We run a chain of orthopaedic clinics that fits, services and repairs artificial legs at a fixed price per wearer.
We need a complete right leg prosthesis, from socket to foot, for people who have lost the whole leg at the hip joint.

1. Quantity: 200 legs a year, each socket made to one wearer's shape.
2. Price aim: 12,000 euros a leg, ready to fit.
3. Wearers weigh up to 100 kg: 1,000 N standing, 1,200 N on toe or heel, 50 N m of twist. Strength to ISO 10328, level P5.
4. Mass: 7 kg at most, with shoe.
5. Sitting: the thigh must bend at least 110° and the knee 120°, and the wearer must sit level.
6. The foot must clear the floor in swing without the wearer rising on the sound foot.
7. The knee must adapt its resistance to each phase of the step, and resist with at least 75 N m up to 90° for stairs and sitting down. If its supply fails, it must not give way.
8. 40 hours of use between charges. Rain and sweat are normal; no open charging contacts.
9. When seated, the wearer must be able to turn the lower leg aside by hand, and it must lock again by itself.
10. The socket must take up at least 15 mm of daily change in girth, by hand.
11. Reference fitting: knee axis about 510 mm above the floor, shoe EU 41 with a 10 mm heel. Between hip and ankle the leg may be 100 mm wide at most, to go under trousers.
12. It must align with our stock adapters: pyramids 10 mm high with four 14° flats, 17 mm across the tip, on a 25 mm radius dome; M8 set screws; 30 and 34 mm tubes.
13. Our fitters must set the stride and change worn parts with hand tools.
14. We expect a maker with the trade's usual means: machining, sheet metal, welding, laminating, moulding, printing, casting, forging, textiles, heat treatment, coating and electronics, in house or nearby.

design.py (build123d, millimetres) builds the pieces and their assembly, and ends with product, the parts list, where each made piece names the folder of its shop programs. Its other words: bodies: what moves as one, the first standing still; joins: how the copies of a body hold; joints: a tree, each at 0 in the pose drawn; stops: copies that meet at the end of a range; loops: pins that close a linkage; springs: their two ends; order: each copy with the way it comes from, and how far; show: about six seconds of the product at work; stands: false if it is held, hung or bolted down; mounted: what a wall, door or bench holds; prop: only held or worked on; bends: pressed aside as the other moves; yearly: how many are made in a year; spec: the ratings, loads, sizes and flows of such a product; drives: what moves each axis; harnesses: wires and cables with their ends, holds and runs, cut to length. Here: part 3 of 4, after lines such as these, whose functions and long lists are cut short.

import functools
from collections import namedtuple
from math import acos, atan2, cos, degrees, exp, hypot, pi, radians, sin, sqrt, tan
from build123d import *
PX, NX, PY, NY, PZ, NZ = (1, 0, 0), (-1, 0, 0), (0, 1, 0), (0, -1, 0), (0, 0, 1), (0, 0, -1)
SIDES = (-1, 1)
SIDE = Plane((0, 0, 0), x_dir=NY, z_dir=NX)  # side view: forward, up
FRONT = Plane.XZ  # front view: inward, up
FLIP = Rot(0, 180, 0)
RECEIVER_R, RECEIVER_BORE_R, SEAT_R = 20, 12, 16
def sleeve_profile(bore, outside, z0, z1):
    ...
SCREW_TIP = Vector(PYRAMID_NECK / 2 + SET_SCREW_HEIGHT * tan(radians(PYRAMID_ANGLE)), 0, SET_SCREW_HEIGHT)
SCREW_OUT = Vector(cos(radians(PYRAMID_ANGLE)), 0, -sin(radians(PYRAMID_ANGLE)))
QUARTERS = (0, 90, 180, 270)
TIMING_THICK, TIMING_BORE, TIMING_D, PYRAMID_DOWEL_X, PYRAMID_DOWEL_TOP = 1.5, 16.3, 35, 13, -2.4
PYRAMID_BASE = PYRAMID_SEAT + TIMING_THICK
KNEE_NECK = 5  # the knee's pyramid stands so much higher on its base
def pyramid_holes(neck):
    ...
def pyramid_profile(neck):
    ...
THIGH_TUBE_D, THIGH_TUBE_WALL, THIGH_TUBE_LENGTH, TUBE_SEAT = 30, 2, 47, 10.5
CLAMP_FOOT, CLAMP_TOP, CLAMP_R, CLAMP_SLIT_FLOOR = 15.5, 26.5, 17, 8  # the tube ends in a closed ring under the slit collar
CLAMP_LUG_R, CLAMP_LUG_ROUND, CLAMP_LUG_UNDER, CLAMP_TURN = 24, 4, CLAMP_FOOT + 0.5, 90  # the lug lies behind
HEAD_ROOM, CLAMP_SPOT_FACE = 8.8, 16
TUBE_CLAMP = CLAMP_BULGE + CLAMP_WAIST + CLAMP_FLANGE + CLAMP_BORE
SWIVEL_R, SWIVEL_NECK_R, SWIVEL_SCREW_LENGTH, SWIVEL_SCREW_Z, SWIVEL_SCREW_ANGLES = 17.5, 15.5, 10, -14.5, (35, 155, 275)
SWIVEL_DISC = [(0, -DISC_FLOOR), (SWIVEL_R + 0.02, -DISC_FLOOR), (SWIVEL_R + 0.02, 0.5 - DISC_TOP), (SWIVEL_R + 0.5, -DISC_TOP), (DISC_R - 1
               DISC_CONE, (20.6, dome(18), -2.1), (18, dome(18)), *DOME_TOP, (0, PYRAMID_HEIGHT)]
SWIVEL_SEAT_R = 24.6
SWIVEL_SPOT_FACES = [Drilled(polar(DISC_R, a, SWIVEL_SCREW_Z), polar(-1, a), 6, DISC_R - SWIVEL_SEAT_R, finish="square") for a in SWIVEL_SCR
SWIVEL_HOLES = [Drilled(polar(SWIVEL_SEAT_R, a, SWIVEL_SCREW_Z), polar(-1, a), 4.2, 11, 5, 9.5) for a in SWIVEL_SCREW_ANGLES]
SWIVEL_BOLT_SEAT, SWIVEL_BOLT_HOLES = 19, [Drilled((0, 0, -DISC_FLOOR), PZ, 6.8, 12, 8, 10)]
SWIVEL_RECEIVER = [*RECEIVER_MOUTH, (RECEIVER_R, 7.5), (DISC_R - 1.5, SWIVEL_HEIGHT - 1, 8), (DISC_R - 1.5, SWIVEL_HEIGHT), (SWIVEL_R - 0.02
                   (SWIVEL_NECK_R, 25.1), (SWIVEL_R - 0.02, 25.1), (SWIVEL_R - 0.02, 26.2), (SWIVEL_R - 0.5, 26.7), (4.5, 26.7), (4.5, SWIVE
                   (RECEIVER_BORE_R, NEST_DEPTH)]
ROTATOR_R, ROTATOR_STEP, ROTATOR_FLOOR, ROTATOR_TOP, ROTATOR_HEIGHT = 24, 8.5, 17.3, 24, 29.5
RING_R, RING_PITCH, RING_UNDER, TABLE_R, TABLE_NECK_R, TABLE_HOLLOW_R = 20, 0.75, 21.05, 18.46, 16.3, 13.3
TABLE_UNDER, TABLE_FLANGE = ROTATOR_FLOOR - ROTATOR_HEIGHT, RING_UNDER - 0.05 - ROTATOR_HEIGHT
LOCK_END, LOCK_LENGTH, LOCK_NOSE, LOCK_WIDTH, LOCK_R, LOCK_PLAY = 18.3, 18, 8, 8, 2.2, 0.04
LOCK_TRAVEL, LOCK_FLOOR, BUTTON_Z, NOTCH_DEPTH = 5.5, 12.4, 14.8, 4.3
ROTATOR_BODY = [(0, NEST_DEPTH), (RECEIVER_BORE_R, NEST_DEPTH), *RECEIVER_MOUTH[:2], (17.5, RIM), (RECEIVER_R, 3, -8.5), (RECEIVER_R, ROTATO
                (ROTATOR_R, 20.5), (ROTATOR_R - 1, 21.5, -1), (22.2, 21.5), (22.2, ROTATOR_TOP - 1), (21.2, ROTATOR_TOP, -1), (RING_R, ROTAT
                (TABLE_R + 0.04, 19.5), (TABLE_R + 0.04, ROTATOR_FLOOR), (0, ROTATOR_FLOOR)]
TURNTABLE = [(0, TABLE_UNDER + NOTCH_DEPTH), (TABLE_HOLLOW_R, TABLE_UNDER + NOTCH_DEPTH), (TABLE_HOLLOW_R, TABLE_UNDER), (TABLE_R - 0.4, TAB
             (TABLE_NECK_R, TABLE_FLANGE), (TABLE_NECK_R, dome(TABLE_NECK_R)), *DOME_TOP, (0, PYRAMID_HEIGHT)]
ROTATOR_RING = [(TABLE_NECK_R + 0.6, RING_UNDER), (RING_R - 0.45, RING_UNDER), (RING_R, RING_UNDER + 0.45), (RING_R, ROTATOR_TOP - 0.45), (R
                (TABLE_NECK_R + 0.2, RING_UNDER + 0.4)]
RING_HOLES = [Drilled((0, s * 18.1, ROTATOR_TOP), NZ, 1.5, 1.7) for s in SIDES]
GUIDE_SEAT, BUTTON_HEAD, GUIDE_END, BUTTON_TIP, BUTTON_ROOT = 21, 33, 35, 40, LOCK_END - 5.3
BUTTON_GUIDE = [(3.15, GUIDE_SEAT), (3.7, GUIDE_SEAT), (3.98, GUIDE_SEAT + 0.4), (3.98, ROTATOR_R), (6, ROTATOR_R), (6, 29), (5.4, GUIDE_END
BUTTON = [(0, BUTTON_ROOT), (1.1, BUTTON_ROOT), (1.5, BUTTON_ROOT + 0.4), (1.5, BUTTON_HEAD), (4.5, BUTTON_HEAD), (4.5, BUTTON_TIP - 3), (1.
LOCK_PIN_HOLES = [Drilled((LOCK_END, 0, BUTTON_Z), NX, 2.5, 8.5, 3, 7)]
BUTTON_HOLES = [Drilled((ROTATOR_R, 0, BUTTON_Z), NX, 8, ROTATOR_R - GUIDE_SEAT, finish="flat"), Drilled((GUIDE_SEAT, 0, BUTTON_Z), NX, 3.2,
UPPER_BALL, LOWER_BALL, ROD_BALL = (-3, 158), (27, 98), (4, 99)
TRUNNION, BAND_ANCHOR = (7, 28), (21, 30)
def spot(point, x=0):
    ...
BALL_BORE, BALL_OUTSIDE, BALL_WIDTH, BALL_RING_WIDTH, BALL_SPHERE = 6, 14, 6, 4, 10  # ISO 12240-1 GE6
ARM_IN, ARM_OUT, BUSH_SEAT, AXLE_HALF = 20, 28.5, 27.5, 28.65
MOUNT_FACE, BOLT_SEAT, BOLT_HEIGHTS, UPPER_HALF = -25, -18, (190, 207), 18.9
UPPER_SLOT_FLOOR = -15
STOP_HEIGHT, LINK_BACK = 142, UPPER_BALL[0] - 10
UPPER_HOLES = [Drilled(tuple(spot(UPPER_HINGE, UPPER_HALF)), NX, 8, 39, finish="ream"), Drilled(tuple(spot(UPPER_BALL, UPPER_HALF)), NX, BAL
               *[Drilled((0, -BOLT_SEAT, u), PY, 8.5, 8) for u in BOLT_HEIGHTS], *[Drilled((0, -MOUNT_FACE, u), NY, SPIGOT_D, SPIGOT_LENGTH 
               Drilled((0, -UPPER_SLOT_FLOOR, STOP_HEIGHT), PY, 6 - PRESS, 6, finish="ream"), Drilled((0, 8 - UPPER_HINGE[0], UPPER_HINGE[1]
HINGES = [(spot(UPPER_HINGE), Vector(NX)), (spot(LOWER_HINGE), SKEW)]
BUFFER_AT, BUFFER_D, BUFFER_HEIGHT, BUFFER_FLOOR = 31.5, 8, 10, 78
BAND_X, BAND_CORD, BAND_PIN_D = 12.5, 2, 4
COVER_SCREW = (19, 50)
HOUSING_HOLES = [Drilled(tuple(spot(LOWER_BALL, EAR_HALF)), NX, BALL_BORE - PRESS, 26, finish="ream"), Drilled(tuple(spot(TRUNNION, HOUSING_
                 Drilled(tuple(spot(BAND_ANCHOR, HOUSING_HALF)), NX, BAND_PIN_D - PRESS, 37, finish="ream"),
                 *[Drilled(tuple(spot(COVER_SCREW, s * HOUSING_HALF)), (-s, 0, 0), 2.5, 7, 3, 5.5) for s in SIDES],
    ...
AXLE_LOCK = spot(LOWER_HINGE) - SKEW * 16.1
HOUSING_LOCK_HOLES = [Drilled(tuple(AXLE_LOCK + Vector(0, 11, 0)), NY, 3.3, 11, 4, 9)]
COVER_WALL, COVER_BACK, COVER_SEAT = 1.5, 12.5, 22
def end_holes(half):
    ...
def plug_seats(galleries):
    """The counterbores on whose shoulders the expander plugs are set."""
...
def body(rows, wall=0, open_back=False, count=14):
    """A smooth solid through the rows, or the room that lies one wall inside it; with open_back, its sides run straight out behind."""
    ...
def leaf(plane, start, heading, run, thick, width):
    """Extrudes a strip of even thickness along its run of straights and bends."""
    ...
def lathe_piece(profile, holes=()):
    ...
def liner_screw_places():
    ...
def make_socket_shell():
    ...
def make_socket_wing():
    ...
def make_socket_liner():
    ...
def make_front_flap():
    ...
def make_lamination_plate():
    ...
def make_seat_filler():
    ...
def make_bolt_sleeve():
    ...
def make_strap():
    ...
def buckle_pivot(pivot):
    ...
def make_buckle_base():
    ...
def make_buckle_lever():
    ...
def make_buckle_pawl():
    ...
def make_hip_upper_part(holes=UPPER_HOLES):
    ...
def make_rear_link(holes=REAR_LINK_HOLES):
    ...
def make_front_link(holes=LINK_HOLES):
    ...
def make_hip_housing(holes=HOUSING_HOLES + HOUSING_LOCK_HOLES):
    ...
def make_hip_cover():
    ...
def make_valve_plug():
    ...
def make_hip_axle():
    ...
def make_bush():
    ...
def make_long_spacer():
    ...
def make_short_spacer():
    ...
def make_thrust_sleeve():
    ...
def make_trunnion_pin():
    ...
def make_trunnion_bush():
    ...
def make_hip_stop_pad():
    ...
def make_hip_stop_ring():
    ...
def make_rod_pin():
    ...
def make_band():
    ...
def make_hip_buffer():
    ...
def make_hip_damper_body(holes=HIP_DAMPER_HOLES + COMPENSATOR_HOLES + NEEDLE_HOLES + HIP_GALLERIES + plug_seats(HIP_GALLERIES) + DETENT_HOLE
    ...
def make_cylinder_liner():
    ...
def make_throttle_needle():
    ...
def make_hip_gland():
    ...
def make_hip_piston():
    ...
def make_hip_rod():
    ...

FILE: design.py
def make_hip_rod_eye(holes=HIP_EYE_HOLES):
    with BuildPart() as piece:
        slab(SIDE, HIP_EYE_SIDE, -HIP_EYE_THICK / 2, HIP_EYE_THICK / 2)
        drill(holes)
    return piece.part


# ---- Adapters and rotator
def pyramid_piece(profile, holes=()):
    with BuildPart() as piece:
        turned(profile)
        pyramid_flats()
        drill(holes)
    return piece.part


def receiver_piece(profile, holes=()):
    with BuildPart() as piece:
        turned(profile)
        pyramid_nest()
        drill(holes)
    return piece.part


def make_pyramid():
    return pyramid_piece(pyramid_profile(0), pyramid_holes(0))


def make_knee_pyramid():
    return pyramid_piece(pyramid_profile(KNEE_NECK), pyramid_holes(KNEE_NECK))


def make_timing_washer():
    with BuildPart() as piece:
        with BuildSketch():
            Circle(TIMING_D / 2)
            Circle(TIMING_BORE / 2, mode=Mode.SUBTRACT)
            with GridLocations(2 * PYRAMID_DOWEL_X, 0, 2, 1):
                Circle(2.2, mode=Mode.SUBTRACT)
        extrude(amount=TIMING_THICK)
    return piece.part


def make_swivel_disc():
    return pyramid_piece(SWIVEL_DISC, SWIVEL_SPOT_FACES + SWIVEL_HOLES + SWIVEL_BOLT_HOLES)


def make_swivel_receiver():
    return receiver_piece(SWIVEL_RECEIVER)


def make_tube_clamp():
    with BuildPart() as piece:
        turned(TUBE_CLAMP)
        clamp_collar(CLAMP_R, CLAMP_FOOT, CLAMP_TOP, CLAMP_SLIT_FLOOR, CLAMP_SPOT_FACE)
        pyramid_nest()
    return piece.part


def make_thigh_tube():
    return lathe_piece(sleeve_profile(THIGH_TUBE_D - 2 * THIGH_TUBE_WALL, THIGH_TUBE_D, 0, THIGH_TUBE_LENGTH))


def lock_outline(length, width, z0, z1, mode=Mode.ADD):
    x, y = (LOCK_END - length + LOCK_R, LOCK_END - LOCK_R), width / 2 - LOCK_R
    slab(Plane.XY, [(x[0], -y, LOCK_R), (x[1], -y, LOCK_R), (x[1], y, LOCK_R), (x[0], y, LOCK_R)], z0, z1, mode)


def make_turntable():
    with BuildPart() as piece:
        turned(TURNTABLE)
        pyramid_flats()
        block(10, 25, -LOCK_WIDTH / 2, LOCK_WIDTH / 2, TABLE_UNDER, TABLE_UNDER + NOTCH_DEPTH, Mode.SUBTRACT)
    return piece.part


def make_rotator_body():
    with BuildPart() as piece:
        turned(ROTATOR_BODY)
        lock_outline(LOCK_LENGTH + LOCK_TRAVEL, LOCK_WIDTH, LOCK_FLOOR, ROTATOR_FLOOR, Mode.SUBTRACT)
        pyramid_nest()
        drill(BUTTON_HOLES)
    return piece.part


def make_rotator_ring():
    return lathe_piece(ROTATOR_RING, RING_HOLES)


def make_button_guide():
    return lathe_piece(BUTTON_GUIDE)


def make_button():
    return lathe_piece(BUTTON)


def make_lock_pin(holes=LOCK_PIN_HOLES, width=LOCK_WIDTH - LOCK_PLAY):
    with BuildPart() as piece:
        lock_outline(LOCK_LENGTH, width, LOCK_FLOOR + 0.05, ROTATOR_FLOOR - 0.3)
        lock_outline(LOCK_NOSE, width, ROTATOR_FLOOR - 0.3, RING_UNDER - 0.25)
        drill(holes)
    return piece.part


# ---- Knee pieces
@functools.cache
def frame_outside():
    with BuildPart() as form:
        add(body(KNEE_FRAME, count=20))
        slab(FRONT, FRAME_FRONT, -70, 70, Mode.INTERSECT)
        block(-50, 50, FRAME_BACK, 70, FRAME_FLOOR, 20, Mode.SUBTRACT)
        slab(SIDE, FRAME_EAR, EAR_IN, EAR_OUT)
        slab(SIDE, FRAME_EAR, -EAR_OUT, -EAR_IN)
        for s in SIDES:
            slab(FRONT, [(s * EAR_OUT, -26), (s * 45, -36), (s * 45, 0), (s * EAR_OUT, 0)], -70, 70, Mode.SUBTRACT)
    return form.part


@functools.cache
def frame_room():
    with BuildPart() as room:
        add(body(KNEE_FRAME, FRAME_WALL, open_back=True, count=20))
        slab(FRONT, FRAME_ROOM, -100, 70, Mode.INTERSECT)
        fillet([e for e in room.edges().group_by(Axis.Z)[0] if e.center().Y < 80], 2)
        ledge = BUMPER_TOP - BUMPER_THICK
        slab(SIDE, [(BUMPER_FROM, ledge - LEDGE_THICK), (40, ledge - 2.5 * LEDGE_THICK), (40, ledge), (BUMPER_FROM, ledge)], -BUMPER_WIDTH / 2, BUMPER_WIDTH / 2, Mode.SUBTRACT)
        slab(SIDE, [*FLEXION_STOP, *[(40, z) for _, z in FLEXION_STOP[::-1]]], -45, 45, Mode.SUBTRACT)
        for s in SIDES:
            slab(SIDE, [(*KNEE_BASE_PIN, 10), (40, KNEE_BASE_PIN[1] - 10), (40, KNEE_BASE_PIN[1] + 10)], s * BASE_PAD, s * 45, Mode.SUBTRACT)
        for h in FRAME_BOARD_HOLES:
            rod(5.5, 0, 15, facing(h.at, NY), Mode.SUBTRACT)
    return room.part


def make_knee_frame():
    with BuildPart() as piece:
        add(frame_outside())
        add(frame_room(), mode=Mode.SUBTRACT)
        drill(FRAME_HOLES + FRAME_BOARD_HOLES)
    return piece.part


def make_rear_cover():
    with BuildPart(mode=Mode.PRIVATE) as room:
        add(body(KNEE_FRAME, REAR_WALL, count=20))
        for z in CRADLES:
            block(-11.5, 11.5, CELL_Y - 3.2, 60, z - 3, z + 3, Mode.SUBTRACT)
        for z in (CELL_BOTTOM - 2.3, CELL_BOTTOM + CELL_LENGTH + 0.3):
            block(-6, 6, CELL_Y + 4, 60, z, z + 2, Mode.SUBTRACT)
        rod(COIL_D + 2, 0, 10, facing((0, COIL_Y, COIL_Z), PY), Mode.SUBTRACT)
        for x, y, z in REAR_SCREWS:
            for s in SIDES:
                block(s * (x - 8), s * 45, 0, FRAME_BACK + 7, z - 5, z + 5, Mode.SUBTRACT)
    with BuildPart(mode=Mode.PRIVATE) as lugs:
        for x, y, z in REAR_SCREWS:
            for s in SIDES:
                block(s * (x - 8), s * 45, y - 5, FRAME_BACK + 0.3, z - 5, z + 5)
        add(body(KNEE_FRAME, FRAME_WALL + 0.1, open_back=True, count=20), mode=Mode.INTERSECT)
    with BuildPart() as piece:
        add(body(KNEE_FRAME, count=20))
        add(room.part, mode=Mode.SUBTRACT)
        edge = -FRAME_BACK - 0.3
        slab(SIDE, [(-70, FRAME_FLOOR + 0.3), (edge, FRAME_FLOOR + 0.3), (edge, REAR_TOP + 28), (-52, REAR_TOP + 10, -10), (-70, REAR_TOP)], -50, 50, Mode.INTERSECT)
        add(lugs.part)
        rod(CELL_D + 0.1, 0, CELL_LENGTH, Pos(0, CELL_Y, CELL_BOTTOM), Mode.SUBTRACT)
        for x, y, z in REAR_SCREWS:
            rod(4, -45, 45, facing((0, y, z), PX), Mode.SUBTRACT)
        rod(DRAIN_D, FRAME_BACK, 60, facing((0, 0, FRAME_FLOOR), PY), Mode.SUBTRACT)
    return piece.part


def make_board_hood():  # bedded in silicone on the frame's wall and round the six leads
    with BuildPart(mode=Mode.PRIVATE) as notches:
        block(HOOD_LEADS[0] - HOOD_NOTCH / 2, HOOD_LEADS[-1] + HOOD_NOTCH / 2, -50, BOARD_Y + 2, BOARD_Z - HOOD_END - 1, BOARD_Z + HOOD_END + 1)
        add(body(KNEE_FRAME, FRAME_WALL + HOOD_NOTCH, open_back=True, count=20), mode=Mode.SUBTRACT)
    with BuildPart() as piece:
        for wall, mode in ((0, Mode.ADD), (HOOD_WALL, Mode.SUBTRACT)):
            with BuildSketch(FRONT.offset(wall - HOOD_Y)):
                with Locations((0, BOARD_Z)):
                    RectangleRounded(2 * (HOOD_HALF - wall), 2 * (HOOD_END - wall), 4 - wall)
            extrude(amount=30, mode=mode)
        add(body(KNEE_FRAME, FRAME_WALL + 0.1, open_back=True, count=20), mode=Mode.INTERSECT)
        add(notches.part, mode=Mode.SUBTRACT)
    return piece.part


def make_knee_head(holes=HEAD_HOLES):
    with BuildPart() as piece:
        rod(2 * HEAD_R - 1, -HEAD_HALF, HEAD_HALF, facing((0, 0, 0), PX))
        slab(SIDE, [(30, -40), (40, 40), (-12, 40), (0, 0, 10)], -30, 30, Mode.INTERSECT)  # open behind, for the angle board's lead
        slab(SIDE, HEAD_SIDE, -HEAD_RELIEF, HEAD_RELIEF)
        rod(16, -HEAD_HUB, HEAD_HUB, facing((0, 0, 0), PX))
        block(-HEAD_RELIEF, HEAD_RELIEF, -40, 40, HEAD_TOP, 40, Mode.SUBTRACT)
        block(-HEAD_SLOT_HALF, HEAD_SLOT_HALF, HEAD_SLOT_FLOOR, 40, -40, 40, Mode.SUBTRACT)
        block(-HEAD_SLOT_HALF, HEAD_SLOT_HALF, -40, 40, -40, BUMPER_TOP, Mode.SUBTRACT)
        for s in SIDES:
            saw_cut(SIDE.offset(s * SEAM_X), (0, 0), HEAD_R - SEAM_DEPTH, SEAM_SPAN, SEAM_SAW, SEAM_WIDTH)
        drill(holes)
    return piece.part


def make_knee_axle():
    return lathe_piece(KNEE_AXLE, KNEE_AXLE_HOLES)


def make_knee_cap():
    return lathe_piece(KNEE_CAP)


def make_damper_pin():
    return lathe_piece(DAMPER_PIN, end_holes(BASE_PIN_HALF))


def make_knee_rod_pin():
    return lathe_piece(EYE_PIN)


def make_knee_bumper():
    with BuildPart() as piece:
        with BuildSketch():
            RectangleRounded(BUMPER_WIDTH, BUMPER_TO - BUMPER_FROM, 1)
        extrude(amount=BUMPER_THICK)
    return piece.part


def make_shin_clamp():
    with BuildPart() as piece:
        turned(SHIN_CLAMP)
        clamp_collar(SHIN_COLLAR_R, 0, SHIN_COLLAR, SHIN_SLIT_FLOOR)
    return piece.part

def make_knee_damper_body(holes=KNEE_DAMPER_HOLES + KNEE_DAMPER_SMALL_HOLES + KNEE_GALLERIES + plug_seats(KNEE_GALLERIES) + CHARGING_HOLES):
    with BuildPart() as piece:
        slab(SIDE, KD_SIDE, -KD_HALF, KD_HALF)
        block(-KD_PAD, KD_PAD, -KD_R, KD_R, *KD_PAD_SPAN)
        rod(2 * KD_R - 0.4, KD_BLOCK, KD_TOP)
        for turn in (0, 180):
            slab(Plane.YZ.rotated((0, 0, turn)), CORE_NOTCH, CORE_X - CORE_PIN_R, KD_HALF, Mode.SUBTRACT)
        drill(holes)
        for s in SIDES if holes else ():
            turned([(0, CORE_LEAD_IN[0][1]), *CORE_LEAD_IN, (0, CORE_MOUTH_FLOOR)], Pos(s * CORE_X, 0, 0), Mode.SUBTRACT)
    return piece.part


def make_knee_sleeve():
    return lathe_piece(KNEE_SLEEVE, SLEEVE_PORTS)


def make_knee_gland():
    return lathe_piece(KNEE_GLAND, KNEE_GLAND_HOLES)


def make_knee_piston():
    return lathe_piece(KNEE_PISTON)


def make_knee_stop_ring():
    return lathe_piece(KNEE_STOP_RING)


def make_knee_rod():
    return lathe_piece(KNEE_ROD)


def make_knee_rod_eye(holes=KNEE_EYE_HOLES):
    with BuildPart() as piece:
        slab(SIDE, KNEE_EYE_SIDE, -KNEE_EYE_THICK / 2, KNEE_EYE_THICK / 2)
        drill(holes)
    return piece.part


def make_valve_core():
    with BuildPart() as piece:
        turned(VALVE_CORE)
        drill(CORE_WINDOWS + CORE_PIN_HOLES)
        for z in METER_HEIGHTS:
            saw_cut(Plane.XY.offset(z), METER_CENTRE, CORE_R, METER_SPAN, METER_SAW, METER_WIDTH)
        block(-5, 5, -CORE_SLOT_OFFSET - CORE_SLOT / 2, CORE_SLOT / 2 - CORE_SLOT_OFFSET, CORE_SLOT_FLOOR, KD_BLOCK, Mode.SUBTRACT)
    return piece.part


def make_motor_plate(holes=MOTOR_PLATE_HOLES):
    with BuildPart() as piece:
        with BuildSketch():
            RectangleRounded(PLATE_WIDTH, PLATE_LENGTH, 2)
        extrude(amount=PLATE_THICK)
        drill(holes)
    return piece.part


def make_accumulator_piston():
    return lathe_piece(ACCUMULATOR_PISTON)


def make_accumulator_cap():
    return lathe_piece(ACCUMULATOR_CAP, ACCUMULATOR_CAP_HOLES)


def make_main_board():
    with BuildPart() as piece:
        with BuildSketch():
            Rectangle(BOARD_WIDTH, BOARD_HEIGHT)
            with Locations(*BOARD_HOLES):
                Circle(1.1, mode=Mode.SUBTRACT)
        extrude(amount=BOARD_THICK)
    return piece.part


def make_angle_board():
    return lathe_piece(sleeve_profile(0, ANGLE_BOARD_D, 0, ANGLE_BOARD_THICK))


# ---- Shin and foot pieces
def make_shin_tube():
    return lathe_piece(sleeve_profile(SHIN_TUBE_D - 2 * SHIN_TUBE_WALL, SHIN_TUBE_D, -SHIN_TUBE_LENGTH, 0))


def make_ankle_adapter():
    return receiver_piece(ANKLE_ADAPTER)


def make_gauge_board():
    return lathe_piece(sleeve_profile(0, GAUGE_BOARD_D, 0, GAUGE_BOARD_THICK))


def make_foot_adapter():
    return pyramid_piece(FOOT_ADAPTER, FOOT_ADAPTER_HOLES)


def make_keel():
    with BuildPart() as piece:
        leaf(SIDE, (-KEEL_BACK, KEEL_TOP - KEEL_THICK), 0, KEEL_RUN, KEEL_THICK, LEAF_WIDTH + 2)
        slab(Plane.XY, KEEL_PLAN, 0, SHELL_TOP, Mode.INTERSECT)
        drill(KEEL_HOLES)
    return piece.part


def make_heel_leaf():
    with BuildPart() as piece:
        leaf(Plane.YZ, (HEEL_START.Y, HEEL_START.Z), KEEL_SLOPE, HEEL_RUN, HEEL_THICK, LEAF_WIDTH + 2)
        slab(Plane.XY, HEEL_PLAN, 0, SHELL_TOP, Mode.INTERSECT)
        drill(HEEL_HOLES)
    return piece.part


@functools.cache
def foot_room():
    """The shell's inside, with a pad under each leaf and a pocket round its end."""
    with BuildPart(mode=Mode.PRIVATE) as beds:
        for start, end, thick, plan in ((TOE_POCKET, -220, KEEL_THICK, KEEL_PLAN), (HEEL_POCKET, 70, HEEL_THICK, HEEL_PLAN)):
            block(-45, 45, *sorted((start, end)), 0, SHELL_SOLE + thick + SHELL_WALL)
            block(-LEAF_WIDTH / 2 - 2, LEAF_WIDTH / 2 + 2, start - 14, start + 14, 0, SHELL_SOLE)
            slab(Plane.XY, plan, SHELL_SOLE, SHELL_SOLE + thick, Mode.SUBTRACT)
    with BuildPart() as room:
        add(body(FOOT_SHELL, SHELL_WALL).split(Plane.XY.offset(SHELL_WALL)))
        add(beds.part, mode=Mode.SUBTRACT)
    return room.part


def make_foot_shell():
    with BuildPart() as piece:
        add(body(FOOT_SHELL))
        add(foot_room(), mode=Mode.SUBTRACT)
        split(bisect_by=Plane.XY.offset(SHELL_TOP), keep=Keep.BOTTOM)
    return piece.part


# ---- Bought pieces
def make_sock():
    with BuildPart() as piece:
        add(body(SOCK, count=8))
        add(body(SOCK, 2, count=8), mode=Mode.SUBTRACT)
        furrow = slab(FRONT, SOCK_FURROW, -0.7, 0.7, Mode.PRIVATE)
        with PolarLocations(0, SOCK_RIBS, start_angle=180 / SOCK_RIBS):
            add(furrow, mode=Mode.SUBTRACT)
    return piece.part


@functools.cache
def trainer_form(wall=0):
    return body(TRAINER, wall, count=18)


def sole_slab(items, mode, lift=0):
    slab(Plane(FOOT.inverse() * Pos(0, 0, lift) * SIDE.location), items, -80, 80, mode)


def make_trainer_upper():
    with BuildPart() as piece:
        add(trainer_form())
        slab(SIDE, TRAINER_COLLAR, -70, 70, Mode.INTERSECT)
        sole_slab(SOLE_SEAM, Mode.SUBTRACT)
        add(trainer_form(TRAINER_WALL), mode=Mode.SUBTRACT)
        slab(FRONT, THROAT, 20, 170, Mode.SUBTRACT)
        with BuildSketch(LACING):
            with Locations(*[(s * x, y) for s in SIDES for x, y in EYELETS]):
                SlotOverall(6, 3, rotation=90)
        extrude(amount=-45, mode=Mode.SUBTRACT)
    return piece.part


def make_trainer_collar():
    with BuildPart() as piece:
        add(trainer_form(TRAINER_WALL))
        slab(SIDE, COLLAR_LINING, -70, 70, Mode.INTERSECT)
        add(trainer_form(COLLAR_PAD), mode=Mode.SUBTRACT)
    return piece.part


def tongue_layer(outline, outside, inside):
    with BuildPart() as piece:
        add(body(TONGUE, outside, count=10))
        slab(FRONT, outline, 20, 170, Mode.INTERSECT)
        add(body(TONGUE, inside, count=10), mode=Mode.SUBTRACT)
    return piece.part


def make_trainer_laces():
    with BuildPart() as piece:
        with BuildSketch(LACING.offset(15)):
            for (a, low), (b, high) in zip(LACE_HOLES, LACE_HOLES[1:]):
                for s in SIDES:
                    SlotCenterPoint((s * (a - b) / 2, (low + high) / 2), (s * a, low - 0.5), LACE_WIDTH)
        extrude(amount=-55)
        add(trainer_form(-LACE_THICK), mode=Mode.INTERSECT)
        add(trainer_form(), mode=Mode.SUBTRACT)
    return piece.part


@functools.cache
def whole_sole():
    with BuildPart() as sole:
        add(trainer_form(-SOLE_PROUD))
        sole_slab(SOLE_SEAM, Mode.INTERSECT)
    return sole.part


def make_trainer_toe_cap():
    with BuildPart() as piece:
        slab(FRONT, TOE_CAP, 160, 230)
        add(trainer_form(-LACE_THICK), mode=Mode.INTERSECT)
        sole_slab(TREAD, Mode.SUBTRACT, 1)
        add(whole_sole(), mode=Mode.SUBTRACT)
        add(trainer_form(), mode=Mode.SUBTRACT)
    return piece.part


def make_trainer_midsole(heel=Mode.SUBTRACT):
    with BuildPart() as piece:
        add(whole_sole())
        sole_slab(TREAD, Mode.SUBTRACT, OUTSOLE)
        sole_slab(HEEL_UNIT, heel)
        add(trainer_form(TRAINER_WALL).split(Plane.XY), mode=Mode.SUBTRACT)
    return piece.part


def make_trainer_heel():
    with BuildPart(mode=Mode.PRIVATE) as furrows:
        for z in HEEL_RIBS:
            sole_slab([(-90, z, 1.2), (15, z, 1.2)], Mode.ADD)
        add(trainer_form(), mode=Mode.SUBTRACT)
    with BuildPart() as piece:
        add(make_trainer_midsole(Mode.INTERSECT))
        add(furrows.part, mode=Mode.SUBTRACT)
    return piece.part


def make_trainer_outsole():
    with BuildPart() as piece:
        add(whole_sole())
        sole_slab(TREAD, Mode.INTERSECT, OUTSOLE)
        sole_slab(TREAD, Mode.SUBTRACT)
    return piece.part


def ring(bore, outside, length):
    return lathe_piece(sleeve_profile(bore, outside, 0, length))


def o_ring(bore, cord):
    with BuildPart() as piece:
        Torus((bore + cord) / 2, cord / 2)
    return piece.part


def screw(d, length, head, key):
    """A socket screw; head is its profile from the shank to the top."""
    tip, top = min(0.6, 0.12 * d), head[-1][1]
    with BuildPart() as piece:
        turned([(0, -length), (d / 2 - tip, -length), (d / 2, tip - length), *head, (0, top)])
        with BuildSketch(Plane.XY.offset(top)):
            RegularPolygon(key / 2, 6, major_radius=False)
        extrude(amount=-0.55 * key, mode=Mode.SUBTRACT)
    return piece.part


def cap_screw(d, length, head, key, height=None):
    return screw(d, length, [(d / 2, 0), (head / 2, 0), (head / 2, 0.9 * (height or d)), (head / 2 - 0.08 * d, height or d)], key)


def button_screw(d, length, head, key):
    return screw(d, length, [(d / 2, 0), (head / 2, 0), (head / 2, 0.08 * d), (0.62 * key, 0.55 * d, -0.6 * head)], key)


def dowel(d, length):
    return lathe_piece([(0, 0), (0.4 * d, 0), (d / 2, 0.1 * d), (d / 2, length - 0.1 * d), (0.4 * d, length), (0, length)])


def set_screw(d, length):
    return screw(d, length, [(d / 2, 0)], d / 2)


def make_buckle_rivet():
    return lathe_piece([(0, -RIVET_GRIP - 1.8), (2.6, -RIVET_GRIP, -2.8), (1.5, -RIVET_GRIP), (1.5, 0), (2.6, 0), (0, 1.8, -2.8)])


def make_hip_nut():  # ISO 4032 M8
    with BuildPart() as piece:
        with BuildSketch():
            RegularPolygon(6.5, 6, major_radius=False)
        extrude(amount=6.8)
        turned([(4, 0), (6.4, 0), (7.7, 0.9), (7.7, 5.9), (6.4, 6.8), (4, 6.8)], mode=Mode.INTERSECT)
    return piece.part


def make_lock_nut():  # ISO 7040 M6
    with BuildPart() as piece:
        with BuildSketch():
            RegularPolygon(5, 6, major_radius=False)
        extrude(amount=7)
        turned([(3, 0), (4.9, 0), (6, 0.8), (6, 4.4), (4.9, 5.2), (4.7, 5.2), (4, 7), (3, 7)], mode=Mode.INTERSECT)
    return piece.part


def make_sleeve_nut():
    grip = SOCKET_WALL + LINER_WALL
    return lathe_piece([(0, -grip - 1), (5, -grip - 1), (5, -grip), (SLEEVE_D / 2, -grip), (SLEEVE_D / 2, -1), (2, -1), (2, -grip), (0, -grip)])


def make_ball():
    r = sqrt(BALL_SPHERE**2 - BALL_WIDTH**2) / 2
    return lathe_piece([(BALL_BORE / 2, -BALL_WIDTH / 2), (r, -BALL_WIDTH / 2), (r, BALL_WIDTH / 2, -BALL_SPHERE / 2), (BALL_BORE / 2, BALL_WIDTH / 2)])


def make_ball_race():
    sphere, half = BALL_SPHERE / 2 + 0.02, BALL_RING_WIDTH / 2
    r = sqrt(sphere**2 - half**2)
    return lathe_piece([(r, -half, sphere), (BALL_OUTSIDE / 2, -half), (BALL_OUTSIDE / 2, half), (r, half)])


def make_bearing_outer():  # the knee's flanged bush, as pressed in; its flange runs against the heads on the axle
    return lathe_piece([(7.02, 0.05), (7.8, 0.05), (8.015, 0.55), (8.015, 6.95), (11, 6.95), (11, 7.95), (7.3, 7.95), (7.02, 7.65)])


def plug_socket(mouth, width, height, depth):
    """A socket for a plug of that size, standing JACK_HEIGHT out of its unit."""
    for wall, start, mode in ((0.6, -JACK_HEIGHT, Mode.ADD), (0.05, -depth - 0.05, Mode.SUBTRACT)):
        x, y = width / 2 + wall, height / 2 + wall
        slab(Plane(mouth), [(-x, -y), (x, -y), (x, y), (-x, y)], start, 0, mode)


def make_strain_gauge():  # as bonded, with its cover coat
    bore = 2 * (RECEIVER_BORE_R - GAUGE_BOND)
    with BuildPart() as piece:
        turned(sleeve_profile(bore - 2 * GAUGE_THICK, bore, 0, GAUGE_LENGTH))
        block(0, bore, -GAUGE_WIDTH / 2, GAUGE_WIDTH / 2, 0, GAUGE_LENGTH, Mode.INTERSECT)
    return piece.part


def make_battery():
    with BuildPart() as piece:
        rod(CELL_D, 0, CELL_LENGTH, Pos(0, CELL_Y, CELL_BOTTOM))
        plug_socket(CELL_JACK, 5, 4.2, 3)
    return piece.part


def make_charging_coil():
    with BuildPart() as piece:
        rod(COIL_D, 0, COIL_THICK, facing((0, COIL_Y, COIL_Z), NY))
        plug_socket(COIL_JACK, 3.8, 4.2, 3)
    return piece.part


def make_valve_motor():  # N20
    with BuildPart() as piece:
        block(-5, 5, -6, 6, 0, 9)
        with BuildSketch(Plane.XY.offset(9)):
            Circle(6)
            Rectangle(10, 12, mode=Mode.INTERSECT)
        extrude(amount=15)
        block(-5, 5, -6, 6, 24, 27)
        plug_socket(Pos(0, 0, MOTOR_JACK), 7, 2.8, 2.5)
        rod(4, -0.7, 0)
        rod(3.06, -1, 6, mode=Mode.SUBTRACT)
        for s in SIDES:
            rod(1.6, 0, 2.5, Pos(0, s * MOTOR_SCREW_Y, 0), Mode.SUBTRACT)
    return piece.part


def make_motor_sleeve():  # seals the open gears and the encoder
    with BuildPart() as piece:
        with BuildSketch():
            RectangleRounded(10.8, 12.8, 0.4)
            Rectangle(10, 12, mode=Mode.SUBTRACT)
        extrude(amount=MOTOR_JACK - JACK_HEIGHT)
    return piece.part


def make_liner_detent():
    return lathe_piece([(0, -0.7), (0.7, 0, -0.75), (1.2, 0), (1.5, 0.3), (1.5, DETENT_LENGTH), (0, DETENT_LENGTH)])


def make_motor_shaft():
    with BuildPart() as piece:
        rod(3, -10, 5.95)
        block(-2, 2, 1, 2, -10, -2, Mode.SUBTRACT)
    return piece.part


# ---- Where the small parts go
def at_hole(hole, depth=0, out=True):
    return facing(Vector(hole.at) + Vector(hole.along) * depth, Vector(hole.along) * (-1 if out else 1))


def set_screws_between(receiver, pyramid):
    """Length and place of the four set screws of a receiver, each run in until it bears on the pyramid."""
    for a in QUARTERS:
        line, flat = [(frame * Rot(0, 0, a) * facing(SCREW_TIP, SCREW_OUT)).z_axis for frame in (receiver, pyramid)]
        square = min(line.direction.dot(flat.direction), 1)
        back = ((flat.position - line.position).dot(flat.direction) + 3.4 * sqrt(1 - square**2)) / square
        length = 16 if back < -2.1 else 14 if back < -0.1 else 12
        yield length, facing(line.position + line.direction * (back + length), line.direction)


def across(point, x=0, side=1):
    return facing(spot(point, x), (side, 0, 0))


LOWER_CLAMP, UPPER_CLAMP = THIGH * Rot(0, 0, CLAMP_TURN), THIGH_TOP * Rot(0, 0, CLAMP_TURN) * Rot(180, 0, 0)
SHIN_CLAMP_PLACE = KNEE * Pos(0, 0, SHIN_COLLAR_TOP) * Rot(0, 0, 90) * Rot(180, 0, 0)
PYRAMID_JOINTS = [(SWIVEL * FLIP, HIP * FLIP), (THIGH_TOP * FLIP, DISC * FLIP), (THIGH, TABLE), (ROTATOR, KNEE_PYRAMID), (SHIN, ANKLE)]
PYRAMID_FEET = [HIP * FLIP, KNEE_PYRAMID * Pos(0, 0, -KNEE_NECK)]
SET_SCREWS = [(k, *s) for k, pair in enumerate(PYRAMID_JOINTS) for s in set_screws_between(*pair)]
CLAMP_SCREWS = [*[c * at_hole(collar_holes(CLAMP_R, (CLAMP_FOOT + CLAMP_TOP) / 2)[1]) for c in (LOWER_CLAMP, UPPER_CLAMP)], SHIN_CLAMP_PLACE * at_hole(collar_holes(SHIN_COLLAR_R, SHIN_COLLAR / 2)[1])]
BALLS = [HIP * across(p) for p in (UPPER_BALL, LOWER_BALL, ROD_BALL)]
HINGE_ENDS = [HIP * facing(at, way * s) for at, way in HINGES for s in SIDES]
KNEE_EYE = KNEE_DAMPER * Pos(0, 0, KNEE_DAMPER_LENGTH)
BUSHES = [*[end * Pos(0, 0, BUSH_SEAT) for end in HINGE_ENDS], *[frame * across((0, 0), s * x, s) for frame, x in ((KNEE_DAMPER, KD_HALF), (KNEE_EYE, KNEE_EYE_THICK / 2)) for s in SIDES]]
AXLE_SCREWS = [*[end * Pos(0, 0, AXLE_HALF) for end in HINGE_ENDS], *[KNEE * across(KNEE_BASE_PIN, s * BASE_PIN_HALF, s) for s in SIDES]]
AXLE_LOCKS = [HIP * at_hole(UPPER_HOLES[-1]), HIP * facing(AXLE_LOCK + Vector(0, 8.55, 0), PY)]
PLUGS = [*[HIP_DAMPER * at_hole(h, PLUG_LENGTH) for h in HIP_GALLERIES], *[KNEE_DAMPER * at_hole(h, PLUG_LENGTH) for h in KNEE_GALLERIES]]
CHECK_VALVES = [*[HIP_DAMPER * at_hole(HIP_GALLERIES[k], depth) for k, depth in ((6, 12.3), (7, 12.3), (9, 11.9))], KNEE_DAMPER * Pos(*BYPASS, LOW_SIDE_Z + 2.5)]
NEEDLES = [HIP_DAMPER * at_hole(h, out=False) for h in NEEDLE_HOLES[::3]]
BUTTON_AXIS = ROTATOR * facing((0, 0, BUTTON_Z), PX)
ACCUMULATOR = KNEE_DAMPER * facing((0, 0, ACCUMULATOR_Z), PX)
FILLED = ACCUMULATOR * Pos(0, 0, OIL_RESERVE)
CORES = [KNEE_DAMPER * Rot(0, 0, a) * Pos(CORE_X, 0, 0) for a in (180, 0)]
MOTORS = [core * Pos(0, 0, KD_BLOCK + PLATE_THICK) for core in CORES]
KNEE_SIDES = [KNEE * across((0, 0), 0, s) for s in SIDES]
MAIN_BOARD = KNEE * Pos(0, BOARD_Y, BOARD_Z) * Rot(-90, 0, 180)
ANGLE_BOARD = KNEE * Plane((-CAP_ROOF, 0, 0), x_dir=PZ, z_dir=PX).location
COVER_SCREWS = [*[HIP * across(COVER_SCREW, s * COVER_SEAT, s) for s in SIDES], *[KNEE * facing((s * x, y, z), (s, 0, 0)) for x, y, z in REAR_SCREWS for s in SIDES]]
BUCKLE_FIXINGS = [b * Pos(x, 0, 0) for b in BUCKLES for x in BUCKLE_SCREWS]
STRAP_FIXINGS = [b * on_strap(-STRAP_ANCHOR) for b in BUCKLES]
BUCKLE_SPRINGS = [b * SPRING_LINE for b in BUCKLES]
GAUGES, GAUGE_BOARD = [SHIN * Rot(0, 0, a) * Pos(0, 0, GAUGE_HEIGHT) for a in QUARTERS], SHIN * Pos(0, 0, GAUGE_BOARD_SEAT)
# Springs: wire, outside, fitted length, free length, active coils
BUCKLE_SPRING = (0.6, 5, (PAWL_SPRING_SEAT - LEVER_SPRING_SEAT).length, 24, 12)
BUTTON_SPRING = (0.6, 6, BUTTON_HEAD - GUIDE_SEAT, 15, 6)
# The accumulator is also the extension assist: it drives the rod out with 33 N (0.7 N m) when the knee is straight, and with 54 N (1.4 N m) at 60 degrees.
ACCUMULATOR_SPRING = (3, 19.4, ACCUMULATOR_CAP[0][1] - ACCUMULATOR_SEAT - OIL_RESERVE, 40.5, 5.5)


def spring(wire, outside, fitted, *_):
    return ring(outside - 2 * wire, outside, fitted)


if __name__ == "__main__":
    bush, plug, check_valve, small_insert = make_bush(), ring(0, PLUG_D + EXPANDED, PLUG_LENGTH), ring(1.2, CHECK_D + EXPANDED, CHECK_LENGTH), lathe_piece(sleeve_profile(3, 4, -4, 0))
    short_set, medium_set, long_set, stem_seal = set_screw(8, 12), set_screw(8, 14), set_screw(8, 16), o_ring(6, 1)
    assembly = Compound(children=[
        Location() * make_socket_shell(),  # Socket shell-1
        Location() * make_socket_wing(),  # Socket wing-1
        Location() * make_socket_liner(),  # Socket liner-1
        Location() * make_front_flap(),  # Front flap-1
        Location() * make_seat_filler(),  # Seat filler-1
        HIP * make_lamination_plate(),  # Lamination plate-1
        *[p * make_sleeve_nut() for p in liner_screw_places()],  # Liner nut
        liner_screw_places()[0] * button_screw(4, 5, 7.6, 2.5),  # Liner screw-1
        *[p * Pos(0, 0, LAP_SEAT) * button_screw(4, 10, 7.6, 2.5) for p in liner_screw_places()[1:]],  # Lap screw
        *[b * make_strap() for b in BUCKLES],  # Toothed strap
        *[b * make_buckle_base() for b in BUCKLES],  # Buckle base
        *[b * make_buckle_lever() for b in BUCKLES],  # Buckle lever
        *[b * make_buckle_pawl() for b in BUCKLES],  # Buckle pawl
        *[b * buckle_pivot(pivot) * Pos(0, 0, RIVET_GRIP / 2) * make_buckle_rivet() for pivot in (PAWL_PIVOT, LEVER_PIVOT) for b in BUCKLES],  # Buckle rivet
        *[p * spring(*BUCKLE_SPRING) for p in BUCKLE_SPRINGS],  # Buckle spring
        *[p * Pos(0, 0, BASE_FLOOR) * screw(3, 8, [(1.5, -1.86), (3.36, 0)], 2) for p in BUCKLE_FIXINGS],  # Buckle screw
        *[p * small_insert for p in BUCKLE_FIXINGS],  # Small insert
        *[p * Pos(0, 0, STRAP_THICK) * button_screw(5, 8, 9.5, 3) for p in STRAP_FIXINGS],  # Strap screw
        *[p * Pos(0, 0, -0.1) * lathe_piece(sleeve_profile(5, 6, -6, 0)) for p in STRAP_FIXINGS],  # Strap insert

        *[HIP * facing(spot((BOLT_SEAT, u)), NY) * button_screw(8, 25, 14, 5) for u in BOLT_HEIGHTS],  # Hip bolt
        *[HIP * facing(spot((MOUNT_FACE, u)), PY) * make_bolt_sleeve() for u in BOLT_HEIGHTS],  # Bolt sleeve
        *[p * make_hip_nut() for p in HIP_NUTS],  # Hip nut
        HIP * make_hip_upper_part(),  # Hip upper part-1
        HIP * facing(spot((UPPER_SLOT_FLOOR, STOP_HEIGHT)), NY) * make_hip_stop_pad(),  # Hip stop pad-1
        HIP * make_rear_link(),  # Rear link-1
        HIP * make_front_link(),  # Front link-1
        HIP * make_hip_housing(),  # Hip housing-1
        HIP * make_hip_cover(),  # Hip cover-1
        HIP * make_valve_plug(),  # Valve plug-1
        HIP * Pos(0, -BUFFER_AT, BUFFER_FLOOR) * make_hip_buffer(),  # Hip buffer-1
        *[HIP * facing(*hinge) * make_hip_axle() for hinge in HINGES],  # Hip axle
        *[p * bush for p in BUSHES],  # Bush
        *[p * Pos(0, 0, UPPER_HALF + 0.05) * ring(8.1, 14, 1) for p in HINGE_ENDS[:2]],  # Thrust washer
        HINGE_ENDS[3] * make_thrust_sleeve(),  # Thrust sleeve-1
        *[p * cap_screw(5, 8, 12, 3, 1.6) for p in AXLE_SCREWS],  # Axle screw
        *[p * set_screw(4, 4) for p in AXLE_LOCKS],  # Axle lock
        *[p * make_ball() for p in BALLS],  # Joint ball
        *[p * make_ball_race() for p in BALLS],  # Joint race
        BALLS[0] * Pos(0, 0, -18) * dowel(6, 36),  # Upper ball pin-1
        BALLS[1] * Pos(0, 0, -12) * dowel(6, 24),  # Lower ball pin-1
        BALLS[2] * make_rod_pin(),  # Rod pin-1
        *[p * turn * make_long_spacer() for p in BALLS[:2] for turn in (FLIP, Location())],  # Long spacer
        *[BALLS[2] * turn * make_short_spacer() for turn in (FLIP, Location())],  # Short spacer
        *[HIP * Pos(s * BAND_X, 0, 0) * aimed(BAND_ANCHOR, ROD_BALL) * make_band() for s in SIDES],  # Elastic band
        *[HIP * across(BAND_ANCHOR, s * 14.4) * Pos(0, 0, -3) * dowel(BAND_PIN_D, 6) for s in SIDES],  # Band pin
        *[HIP * across(TRUNNION, s * HD_BOSS, s) * make_trunnion_pin() for s in SIDES],  # Trunnion pin
        *[HIP * across(TRUNNION, s * HD_BOSS, s) * make_trunnion_bush() for s in SIDES],  # Trunnion bush
        HIP_DAMPER * make_hip_damper_body(),  # Hip damper body-1
        HIP_DAMPER * make_cylinder_liner(),  # Cylinder liner-1
        HIP_DAMPER * facing((0, DETENT_FACE, DETENT_Z), PY) * make_liner_detent(),  # Liner detent-1
        HIP_DAMPER * make_hip_gland(),  # Hip gland-1
        HIP_DAMPER * make_hip_piston(),  # Hip piston-1
        HIP_DAMPER * make_hip_stop_ring(),  # Hip stop ring-1
        HIP_DAMPER * make_hip_rod(),  # Hip rod-1
        HIP_DAMPER * Pos(0, 0, HIP_DAMPER_LENGTH) * make_hip_rod_eye(),  # Hip rod eye-1
        *[p * make_throttle_needle() for p in NEEDLES],  # Throttle needle
        *[p * Pos(0, 0, 6.5) * o_ring(2.4, 1) for p in NEEDLES],  # Needle seal
        *[HIP_DAMPER * Pos(0, 0, z) * o_ring(6, 1.5) for z in (31, 36)],  # Hip rod seal
        HIP_DAMPER * Pos(0, 0, 30.2) * o_ring(14, 1.5),  # Hip gland seal-1
        HIP_DAMPER * Pos(0, 0, 20.05) * ring(11.6, 14, 1.9),  # Hip piston seal-1
        *[p * stem_seal for p in (HIP_DAMPER * Pos(0, 0, -6), *[core * Pos(0, 0, 58.7) for core in CORES])],  # Stem seal
        HIP_DAMPER * Pos(0, COMPENSATOR_Y, HD_TOP - 27) * ring(0, 6.8, 21),  # Compensator-1
        HIP_DAMPER * Pos(0, COMPENSATOR_Y, HD_TOP) * set_screw(8, 6),  # Filler screw-1
        *[p * plug for p in PLUGS],  # Gallery plug
        *[p * check_valve for p in CHECK_VALVES],  # Check valve
        HIP * FLIP * make_pyramid(),  # Pyramid-1
        KNEE_PYRAMID * make_knee_pyramid(),  # Knee pyramid-1
        *[p * Pos(0, 0, -PYRAMID_BASE) * make_timing_washer() for p in PYRAMID_FEET],  # Timing washer
        *[p * Pos(s * PYRAMID_DOWEL_X, 0, PYRAMID_DOWEL_TOP - 10) * dowel(4, 10) for p in PYRAMID_FEET for s in SIDES],  # Pyramid dowel
        SWIVEL * FLIP * make_swivel_receiver(),  # Swivel receiver-1
        DISC * FLIP * make_swivel_disc(),  # Swivel disc-1
        SWIVEL * Pos(0, 0, -SWIVEL_BOLT_SEAT) * button_screw(8, 16, 14, 5),  # Swivel bolt-1
        *[DISC * FLIP * at_hole(h, SWIVEL_SEAT_R - SWIVEL_NECK_R - SWIVEL_SCREW_LENGTH) * set_screw(5, SWIVEL_SCREW_LENGTH) for h in SWIVEL_HOLES],  # Swivel screw
        *[p * make_tube_clamp() for p in (LOWER_CLAMP, UPPER_CLAMP)],  # Tube clamp
        THIGH * Pos(0, 0, TUBE_SEAT) * make_thigh_tube(),  # Thigh tube-1
        *[p * cap_screw(5, 16, 8.5, 4) for p in CLAMP_SCREWS],  # Clamp screw
        *[p * short_set for _, length, p in SET_SCREWS if length == 12],  # Short set screw
        *[p * medium_set for _, length, p in SET_SCREWS if length == 14],  # Medium set screw
        *[p * long_set for _, length, p in SET_SCREWS if length == 16],  # Long set screw
        TABLE * make_turntable(),  # Turntable-1
        ROTATOR * make_rotator_body(),  # Rotator body-1
        ROTATOR * make_rotator_ring(),  # Rotator ring-1
        ROTATOR * make_lock_pin(),  # Lock pin-1
        BUTTON_AXIS * make_button_guide(),  # Button guide-1
        BUTTON_AXIS * make_button(),  # Button-1
        BUTTON_AXIS * Pos(0, 0, GUIDE_SEAT) * spring(*BUTTON_SPRING),  # Button spring-1
        KNEE * make_knee_head(),  # Knee head-1
        KNEE * make_knee_frame(),  # Knee frame-1
        KNEE * make_rear_cover(),  # Rear cover-1
        KNEE_SIDES[1] * make_knee_axle(),  # Knee axle-1
        KNEE_SIDES[1] * Pos(0, 0, HEAD_HUB + 8) * cap_screw(5, 8, 16, 3, 1.6),  # Knee axle screw-1
        KNEE * facing((HEAD_LOCK_X, 16, 0), PY) * set_screw(6, 10),  # Knee axle lock-1
        KNEE_SIDES[0] * Pos(0, 0, 35) * ring(0, 6, 2.5),  # Angle magnet-1
        *[p * Pos(0, 0, HEAD_HUB) * ring(12, 14, 8) for p in KNEE_SIDES],  # Knee bearing inner
        *[p * Pos(0, 0, HEAD_HUB) * make_bearing_outer() for p in KNEE_SIDES],  # Knee bearing outer
        *[p * make_knee_cap() for p in KNEE_SIDES],  # Knee cap
        KNEE * Pos(0, -(BUMPER_FROM + BUMPER_TO) / 2, BUMPER_TOP - BUMPER_THICK) * make_knee_bumper(),  # Knee bumper-1
        KNEE * across(KNEE_ROD_PIN) * make_knee_rod_pin(),  # Knee rod pin-1
        KNEE * across(KNEE_BASE_PIN) * make_damper_pin(),  # Damper pin-1
        KNEE_DAMPER * make_knee_damper_body(),  # Knee damper body-1
        KNEE_DAMPER * make_knee_sleeve(),  # Knee sleeve-1
        KNEE_DAMPER * make_knee_gland(),  # Knee gland-1
        KNEE_DAMPER * make_knee_piston(),  # Knee piston-1
        KNEE_DAMPER * make_knee_stop_ring(),  # Knee stop ring-1
        KNEE_DAMPER * Pos(0, 0, REFILL_SEAT) * ring(4, 8.04, 6.5),  # Refill valve-1
        KNEE_DAMPER * at_hole(CHARGING_HOLES[0]) * set_screw(6, 8),  # Charging valve-1
        KNEE_DAMPER * make_knee_rod(),  # Knee rod-1
        KNEE_EYE * make_knee_rod_eye(),  # Knee rod eye-1
        *[KNEE_DAMPER * Pos(0, 0, z) * o_ring(8, 1.5) for z in KNEE_ROD_SEALS],  # Knee rod seal
        KNEE_DAMPER * Pos(0, 0, KNEE_GLAND_SEAL) * o_ring(22, 1.5),  # Knee gland seal-1
        KNEE_DAMPER * Pos(0, 0, KNEE_PISTON_SEAL - 0.95) * ring(17.6, 20, 1.9),  # Knee piston seal-1
        FILLED * make_accumulator_piston(),  # Accumulator piston-1
        FILLED * Pos(0, 0, ACCUMULATOR_SEAL) * o_ring(17, 1.5),  # Accumulator seal-1
        FILLED * Pos(0, 0, ACCUMULATOR_SEAT) * spring(*ACCUMULATOR_SPRING),  # Accumulator spring-1
        ACCUMULATOR * make_accumulator_cap(),  # Accumulator cap-1
        *[p * make_valve_core() for p in CORES],  # Valve core
        *[p * at_hole(CORE_PIN_HOLES[0], 2.4) * dowel(2, 5) for p in CORES],  # Core pin
        *[p * Pos(0, 0, KD_BLOCK) * make_motor_plate() for p in CORES],  # Motor plate
        *[p * make_valve_motor() for p in MOTORS],  # Valve motor
        *[p * make_motor_shaft() for p in MOTORS],  # Valve motor shaft
        *[p * make_motor_sleeve() for p in MOTORS],  # Motor sleeve
        *[p * Pos(0, s * MOTOR_SCREW_Y, -1.2) * FLIP * cap_screw(1.6, 3, 3, 1.5) for p in MOTORS for s in SIDES],  # Motor screw
        *[p * Pos(0, s * PLATE_SCREW_Y, 0) * cap_screw(2.5, 8, 4.5, 2) for p in MOTORS for s in SIDES],  # Plate screw
        MAIN_BOARD * make_main_board(),  # Main board-1
        *[MAIN_BOARD * Pos(*at, BOARD_THICK) * cap_screw(2, 5, 3.8, 1.5) for at in BOARD_HOLES],  # Board screw
        KNEE * make_board_hood(),  # Board hood-1
        ANGLE_BOARD * make_angle_board(),  # Angle board-1
        KNEE * make_battery(),  # Battery-1
        KNEE * make_charging_coil(),  # Charging coil-1
        *[p * button_screw(3, 8, 5.7, 2) for p in COVER_SCREWS],  # Cover screw
        *[p * Pos(0, 0, -2.5) * small_insert for p in COVER_SCREWS[2:]],  # Small insert
        SHIN_CLAMP_PLACE * make_shin_clamp(),  # Shin clamp-1
        KNEE * Pos(0, 0, SHIN_TUBE_TOP) * make_shin_tube(),  # Shin tube-1
        SHIN * make_ankle_adapter(),  # Ankle adapter-1
        *[p * make_strain_gauge() for p in GAUGES],  # Strain gauge
        GAUGE_BOARD * make_gauge_board(),  # Gauge board-1
        ANKLE * make_foot_adapter(),  # Foot adapter-1
        FOOT * make_keel(),  # Keel-1
        FOOT * make_heel_leaf(),  # Heel leaf-1
        FOOT * Pos(0, 0, KEEL_TOP - KEEL_THICK) * FLIP * cap_screw(10, 16, 16, 8),  # Foot bolt-1
        FOOT * Pos(0, FOOT_DOWEL_Y, KEEL_TOP - KEEL_THICK) * dowel(4, 10),  # Foot dowel-1
        *[FOOT * p * button_screw(6, 20, 10.5, 4) for p in LEAF_BOLTS],  # Leaf bolt
        *[FOOT * p * Pos(0, 0, -KEEL_THICK - HEEL_THICK) * FLIP * make_lock_nut() for p in LEAF_BOLTS],  # Leaf nut
        FOOT * make_foot_shell(),  # Foot shell-1
        FOOT * make_sock(),  # Sock-1
        FOOT * make_trainer_upper(),  # Trainer upper-1
        FOOT * make_trainer_collar(),  # Trainer collar-1
        FOOT * tongue_layer(TONGUE_OUTLINE, 0, TONGUE_THICK),  # Trainer tongue-1
        FOOT * tongue_layer(TONGUE_LOOP, -1.2, 0),  # Trainer pull loop-1
        FOOT * make_trainer_toe_cap(),  # Trainer toe cap-1
        FOOT * make_trainer_laces(),  # Trainer laces-1
        FOOT * make_trainer_midsole(),  # Trainer midsole-1
        FOOT * make_trainer_heel(),  # Trainer heel-1
        FOOT * make_trainer_outsole(),  # Trainer outsole-1
    ])


def one(names):
    return [f"{name}-1" for name in names.split(", ")]


def some(name, first, last=None):
    return [f"{name}-{k}" for k in (range(first, last + 1) if last else range(1, first + 1))]


def where(frame, *at):
    return [round(v, 3) for v in (frame * Pos(*at or (0, 0, 0))).position]


def way(frame, along=PZ):
    return list((frame * Pos(Vector(along))).position - frame.position)


def put(copies, frame=None, along=PZ, travel=40):
    step = {"put": [copies] if isinstance(copies, str) else copies}
    return step if frame is None else {**step, "from": way(frame, along), "travel": travel}


def each(name, places, first=1, travel=30):
    return [put(f"{name}-{k}", place, PZ, travel) for k, place in enumerate(places, first)]


def group(name, first, *steps):
    return {"group": name, "steps": [put(first), *steps]}


def stretched(*copies):
    return {"put": list(copies), "in_place": "opened"}


def set_screw_copies(*joints):
    sizes = {12: "Short", 14: "Medium", 16: "Long"}
    names = [f"{sizes[length]} set screw-{sum(s[1] == length for s in SET_SCREWS[:k + 1])}" for k, (_, length, _) in enumerate(SET_SCREWS)]
    return {name: s[2] for name, s in zip(names, SET_SCREWS) if s[0] in joints}


def tighten(joint):
    return [put(name, place, PZ, 16) for name, place in set_screw_copies(joint).items()]


def thread(male, d, pitch, z0, z1):
    return {"male": male, "d": d, "pitch": pitch, "from": [0, 0, z0], "to": [0, 0, z1]}


COARSE = {1.6: 0.35, 2: 0.4, 2.5: 0.45, 3: 0.5, 4: 0.7, 5: 0.8, 6: 1, 8: 1.25, 10: 1.5}


def tapped(holes):
    return [{"male": False, "d": h.tap, "pitch": h.pitch or COARSE[h.tap], "from": list(h.at), "to": list(Vector(h.at) + Vector(h.along) * h.tap_depth)} for h in holes if h.tap]


def hinge(name, on, moves, frame, along, limits=None, **more):
    return {"name": name, "type": "hinge", "on": on, "moves": moves, "at": where(frame), "axis": way(frame, along), **({"range": limits} if limits else {}), **more}


ALU, SPRING, STAINLESS, HARD, BRONZE, NYLON = "aluminium 7075-T6", "alloy steel 42CrMo4", "stainless steel 303", "stainless steel 420", "phosphor bronze", "PA12"
MADE = {
    "Socket shell": (NYLON, "#161616 paint"), "Socket wing": (NYLON, "#2a2928 plastic"), "Socket liner": ("silicone", "#1d1e22 rubber"), "Front flap": (NYLON, "#403c30 plastic"),
    "Seat filler": (NYLON, "black plastic"), "Lamination plate": (HARD, "stainless steel"), "Toothed strap": (NYLON, "#b9bbbc plastic"),
    "Buckle base": (NYLON, "#a4a6a7 plastic"), "Buckle lever": (NYLON, "#b0b2b3 plastic"), "Buckle pawl": (NYLON, "black plastic"), "Buckle spring": ("stainless steel 304", "stainless steel"),
    "Hip upper part": (ALU, "aluminium"), "Rear link": (ALU, "aluminium"), "Front link": (ALU, "aluminium"), "Hip housing": (ALU, "#3d3524 anodised aluminium", tapped(HOUSING_HOLES + HOUSING_LOCK_HOLES)),
    "Hip cover": (NYLON, "#3d3524 plastic"), "Valve plug": ("silicone", "#d8d6d8 rubber"), "Hip buffer": ("rubber NBR", "black rubber"), "Hip axle": (HARD, "stainless steel"),
    "Hip stop pad": (BRONZE, "bronze"), "Trunnion bush": (BRONZE, "bronze"), "Timing washer": ("stainless steel 304", "stainless steel"), "Knee rod pin": (HARD, "stainless steel"), "Board hood": (NYLON, "black plastic"),
    "Bolt sleeve": (STAINLESS, "stainless steel"), "Thrust sleeve": (STAINLESS, "stainless steel"), "Trunnion pin": (HARD, "stainless steel", [thread(False, 3, 0.5, 4, -4)]),
    "Hip stop ring": ("acetal (POM)", "white plastic"), "Knee stop ring": ("acetal (POM)", "white plastic"),
    "Rod pin": (HARD, "stainless steel"), "Long spacer": (STAINLESS, "stainless steel"), "Short spacer": (STAINLESS, "stainless steel"),
    "Hip damper body": (ALU, "dark grey anodised aluminium", tapped(HIP_DAMPER_HOLES + NEEDLE_HOLES + DETENT_HOLES)), "Cylinder liner": (STAINLESS, "stainless steel"),
    "Hip gland": (BRONZE, "bronze", [thread(True, 19, 1, 33.8, HD_TOP)]), "Hip piston": (BRONZE, "bronze", [thread(False, 5, 0.5, 23.5, 15.5)]),
    "Hip rod": (HARD, "chrome", [thread(True, 5, 0.5, 15.5, 22), thread(True, 5, 0.5, HIP_ROD_TOP + 8, HIP_ROD_TOP + 1.5)]), "Hip rod eye": (ALU, "aluminium", tapped(HIP_EYE_HOLES)),
    "Throttle needle": (STAINLESS, "stainless steel", [thread(True, 5, 0.5, 3.7, 0)]), "Pyramid": (HARD, "stainless steel", [thread(True, 16, 1, -15, -8)]),
    "Swivel receiver": (ALU, "aluminium"), "Swivel disc": (HARD, "stainless steel"), "Tube clamp": (ALU, "aluminium"), "Thigh tube": (ALU, "#141414 anodised aluminium"),
    "Turntable": (HARD, "stainless steel"), "Rotator body": (ALU, "#454545 anodised aluminium", [thread(False, 2 * RING_R, RING_PITCH, ROTATOR_TOP, 20.9)]),
    "Rotator ring": (STAINLESS, "blackened steel", [thread(True, 2 * RING_R, RING_PITCH, ROTATOR_TOP, RING_UNDER)]), "Lock pin": (HARD, "stainless steel", tapped(LOCK_PIN_HOLES)),
    "Button guide": (ALU, "#303030 anodised aluminium"), "Button": (STAINLESS, "blackened steel", [thread(True, 3, 0.5, BUTTON_ROOT, BUTTON_ROOT + 6)]), "Button spring": ("stainless steel 304", "stainless steel"),
    "Knee head": (ALU, "aluminium", tapped(HEAD_HOLES)), "Knee frame": ("aluminium A356", "#262727 paint"), "Rear cover": (NYLON, "#2c2d2d plastic"), "Knee axle": (STAINLESS, "stainless steel"),
    "Knee bearing inner": (HARD, "stainless steel"), "Knee cap": (ALU, "aluminium"), "Knee bumper": ("rubber NBR", "black rubber"), "Damper pin": (HARD, "stainless steel"),
    "Knee damper body": (ALU, "grey anodised aluminium", tapped(KNEE_DAMPER_HOLES + CHARGING_HOLES)), "Knee sleeve": (STAINLESS, "stainless steel"),
    "Knee gland": (BRONZE, "bronze", [thread(True, 27, 1, 113.3, KD_TOP)]), "Knee piston": (BRONZE, "bronze", [thread(False, 6, 1, KNEE_PISTON_TOP, 92)]),
    "Knee rod": (HARD, "chrome", [thread(True, 6, 1, 92, 100), thread(True, 6, 1, KNEE_ROD_TOP + 10, KNEE_ROD_TOP + 2)]), "Knee rod eye": (ALU, "aluminium", tapped(KNEE_EYE_HOLES)),
    "Accumulator piston": ("acetal (POM)", "white plastic"), "Accumulator spring": ("spring steel", "blackened steel"),
    "Accumulator cap": (ALU, "aluminium", [thread(True, 22, 1, KD_HALF, ACCUMULATOR_CAP[0][1])]), "Valve core": (STAINLESS, "stainless steel"), "Motor plate": (ALU, "aluminium"),
    "Main board": ("FR4", "green plastic"), "Angle board": ("FR4", "green plastic"), "Shin clamp": (ALU, "aluminium"), "Shin tube": (ALU, "aluminium"), "Ankle adapter": (ALU, "aluminium"),
    "Foot adapter": (HARD, "stainless steel"), "Keel": (SPRING, "black paint"), "Heel leaf": (SPRING, "black paint"), "Foot shell": ("silicone", "#d9b08c rubber"),
    "Knee pyramid": (HARD, "stainless steel", [thread(True, 16, 1, -15 - KNEE_NECK, -8 - KNEE_NECK)]), "Gauge board": ("FR4", "green plastic"),
}
GE6, KNEE_BEARING, GEARMOTOR, SHOE = "spherical plain bearing GE6 6x14x6", "self-lubricating high-load polymer flanged bush 14 x 16 x 8, flange 22, 150 MPa", "gear motor N20 3 V 0.5 W 150:1 with Hall encoder", "trainer EU 41"
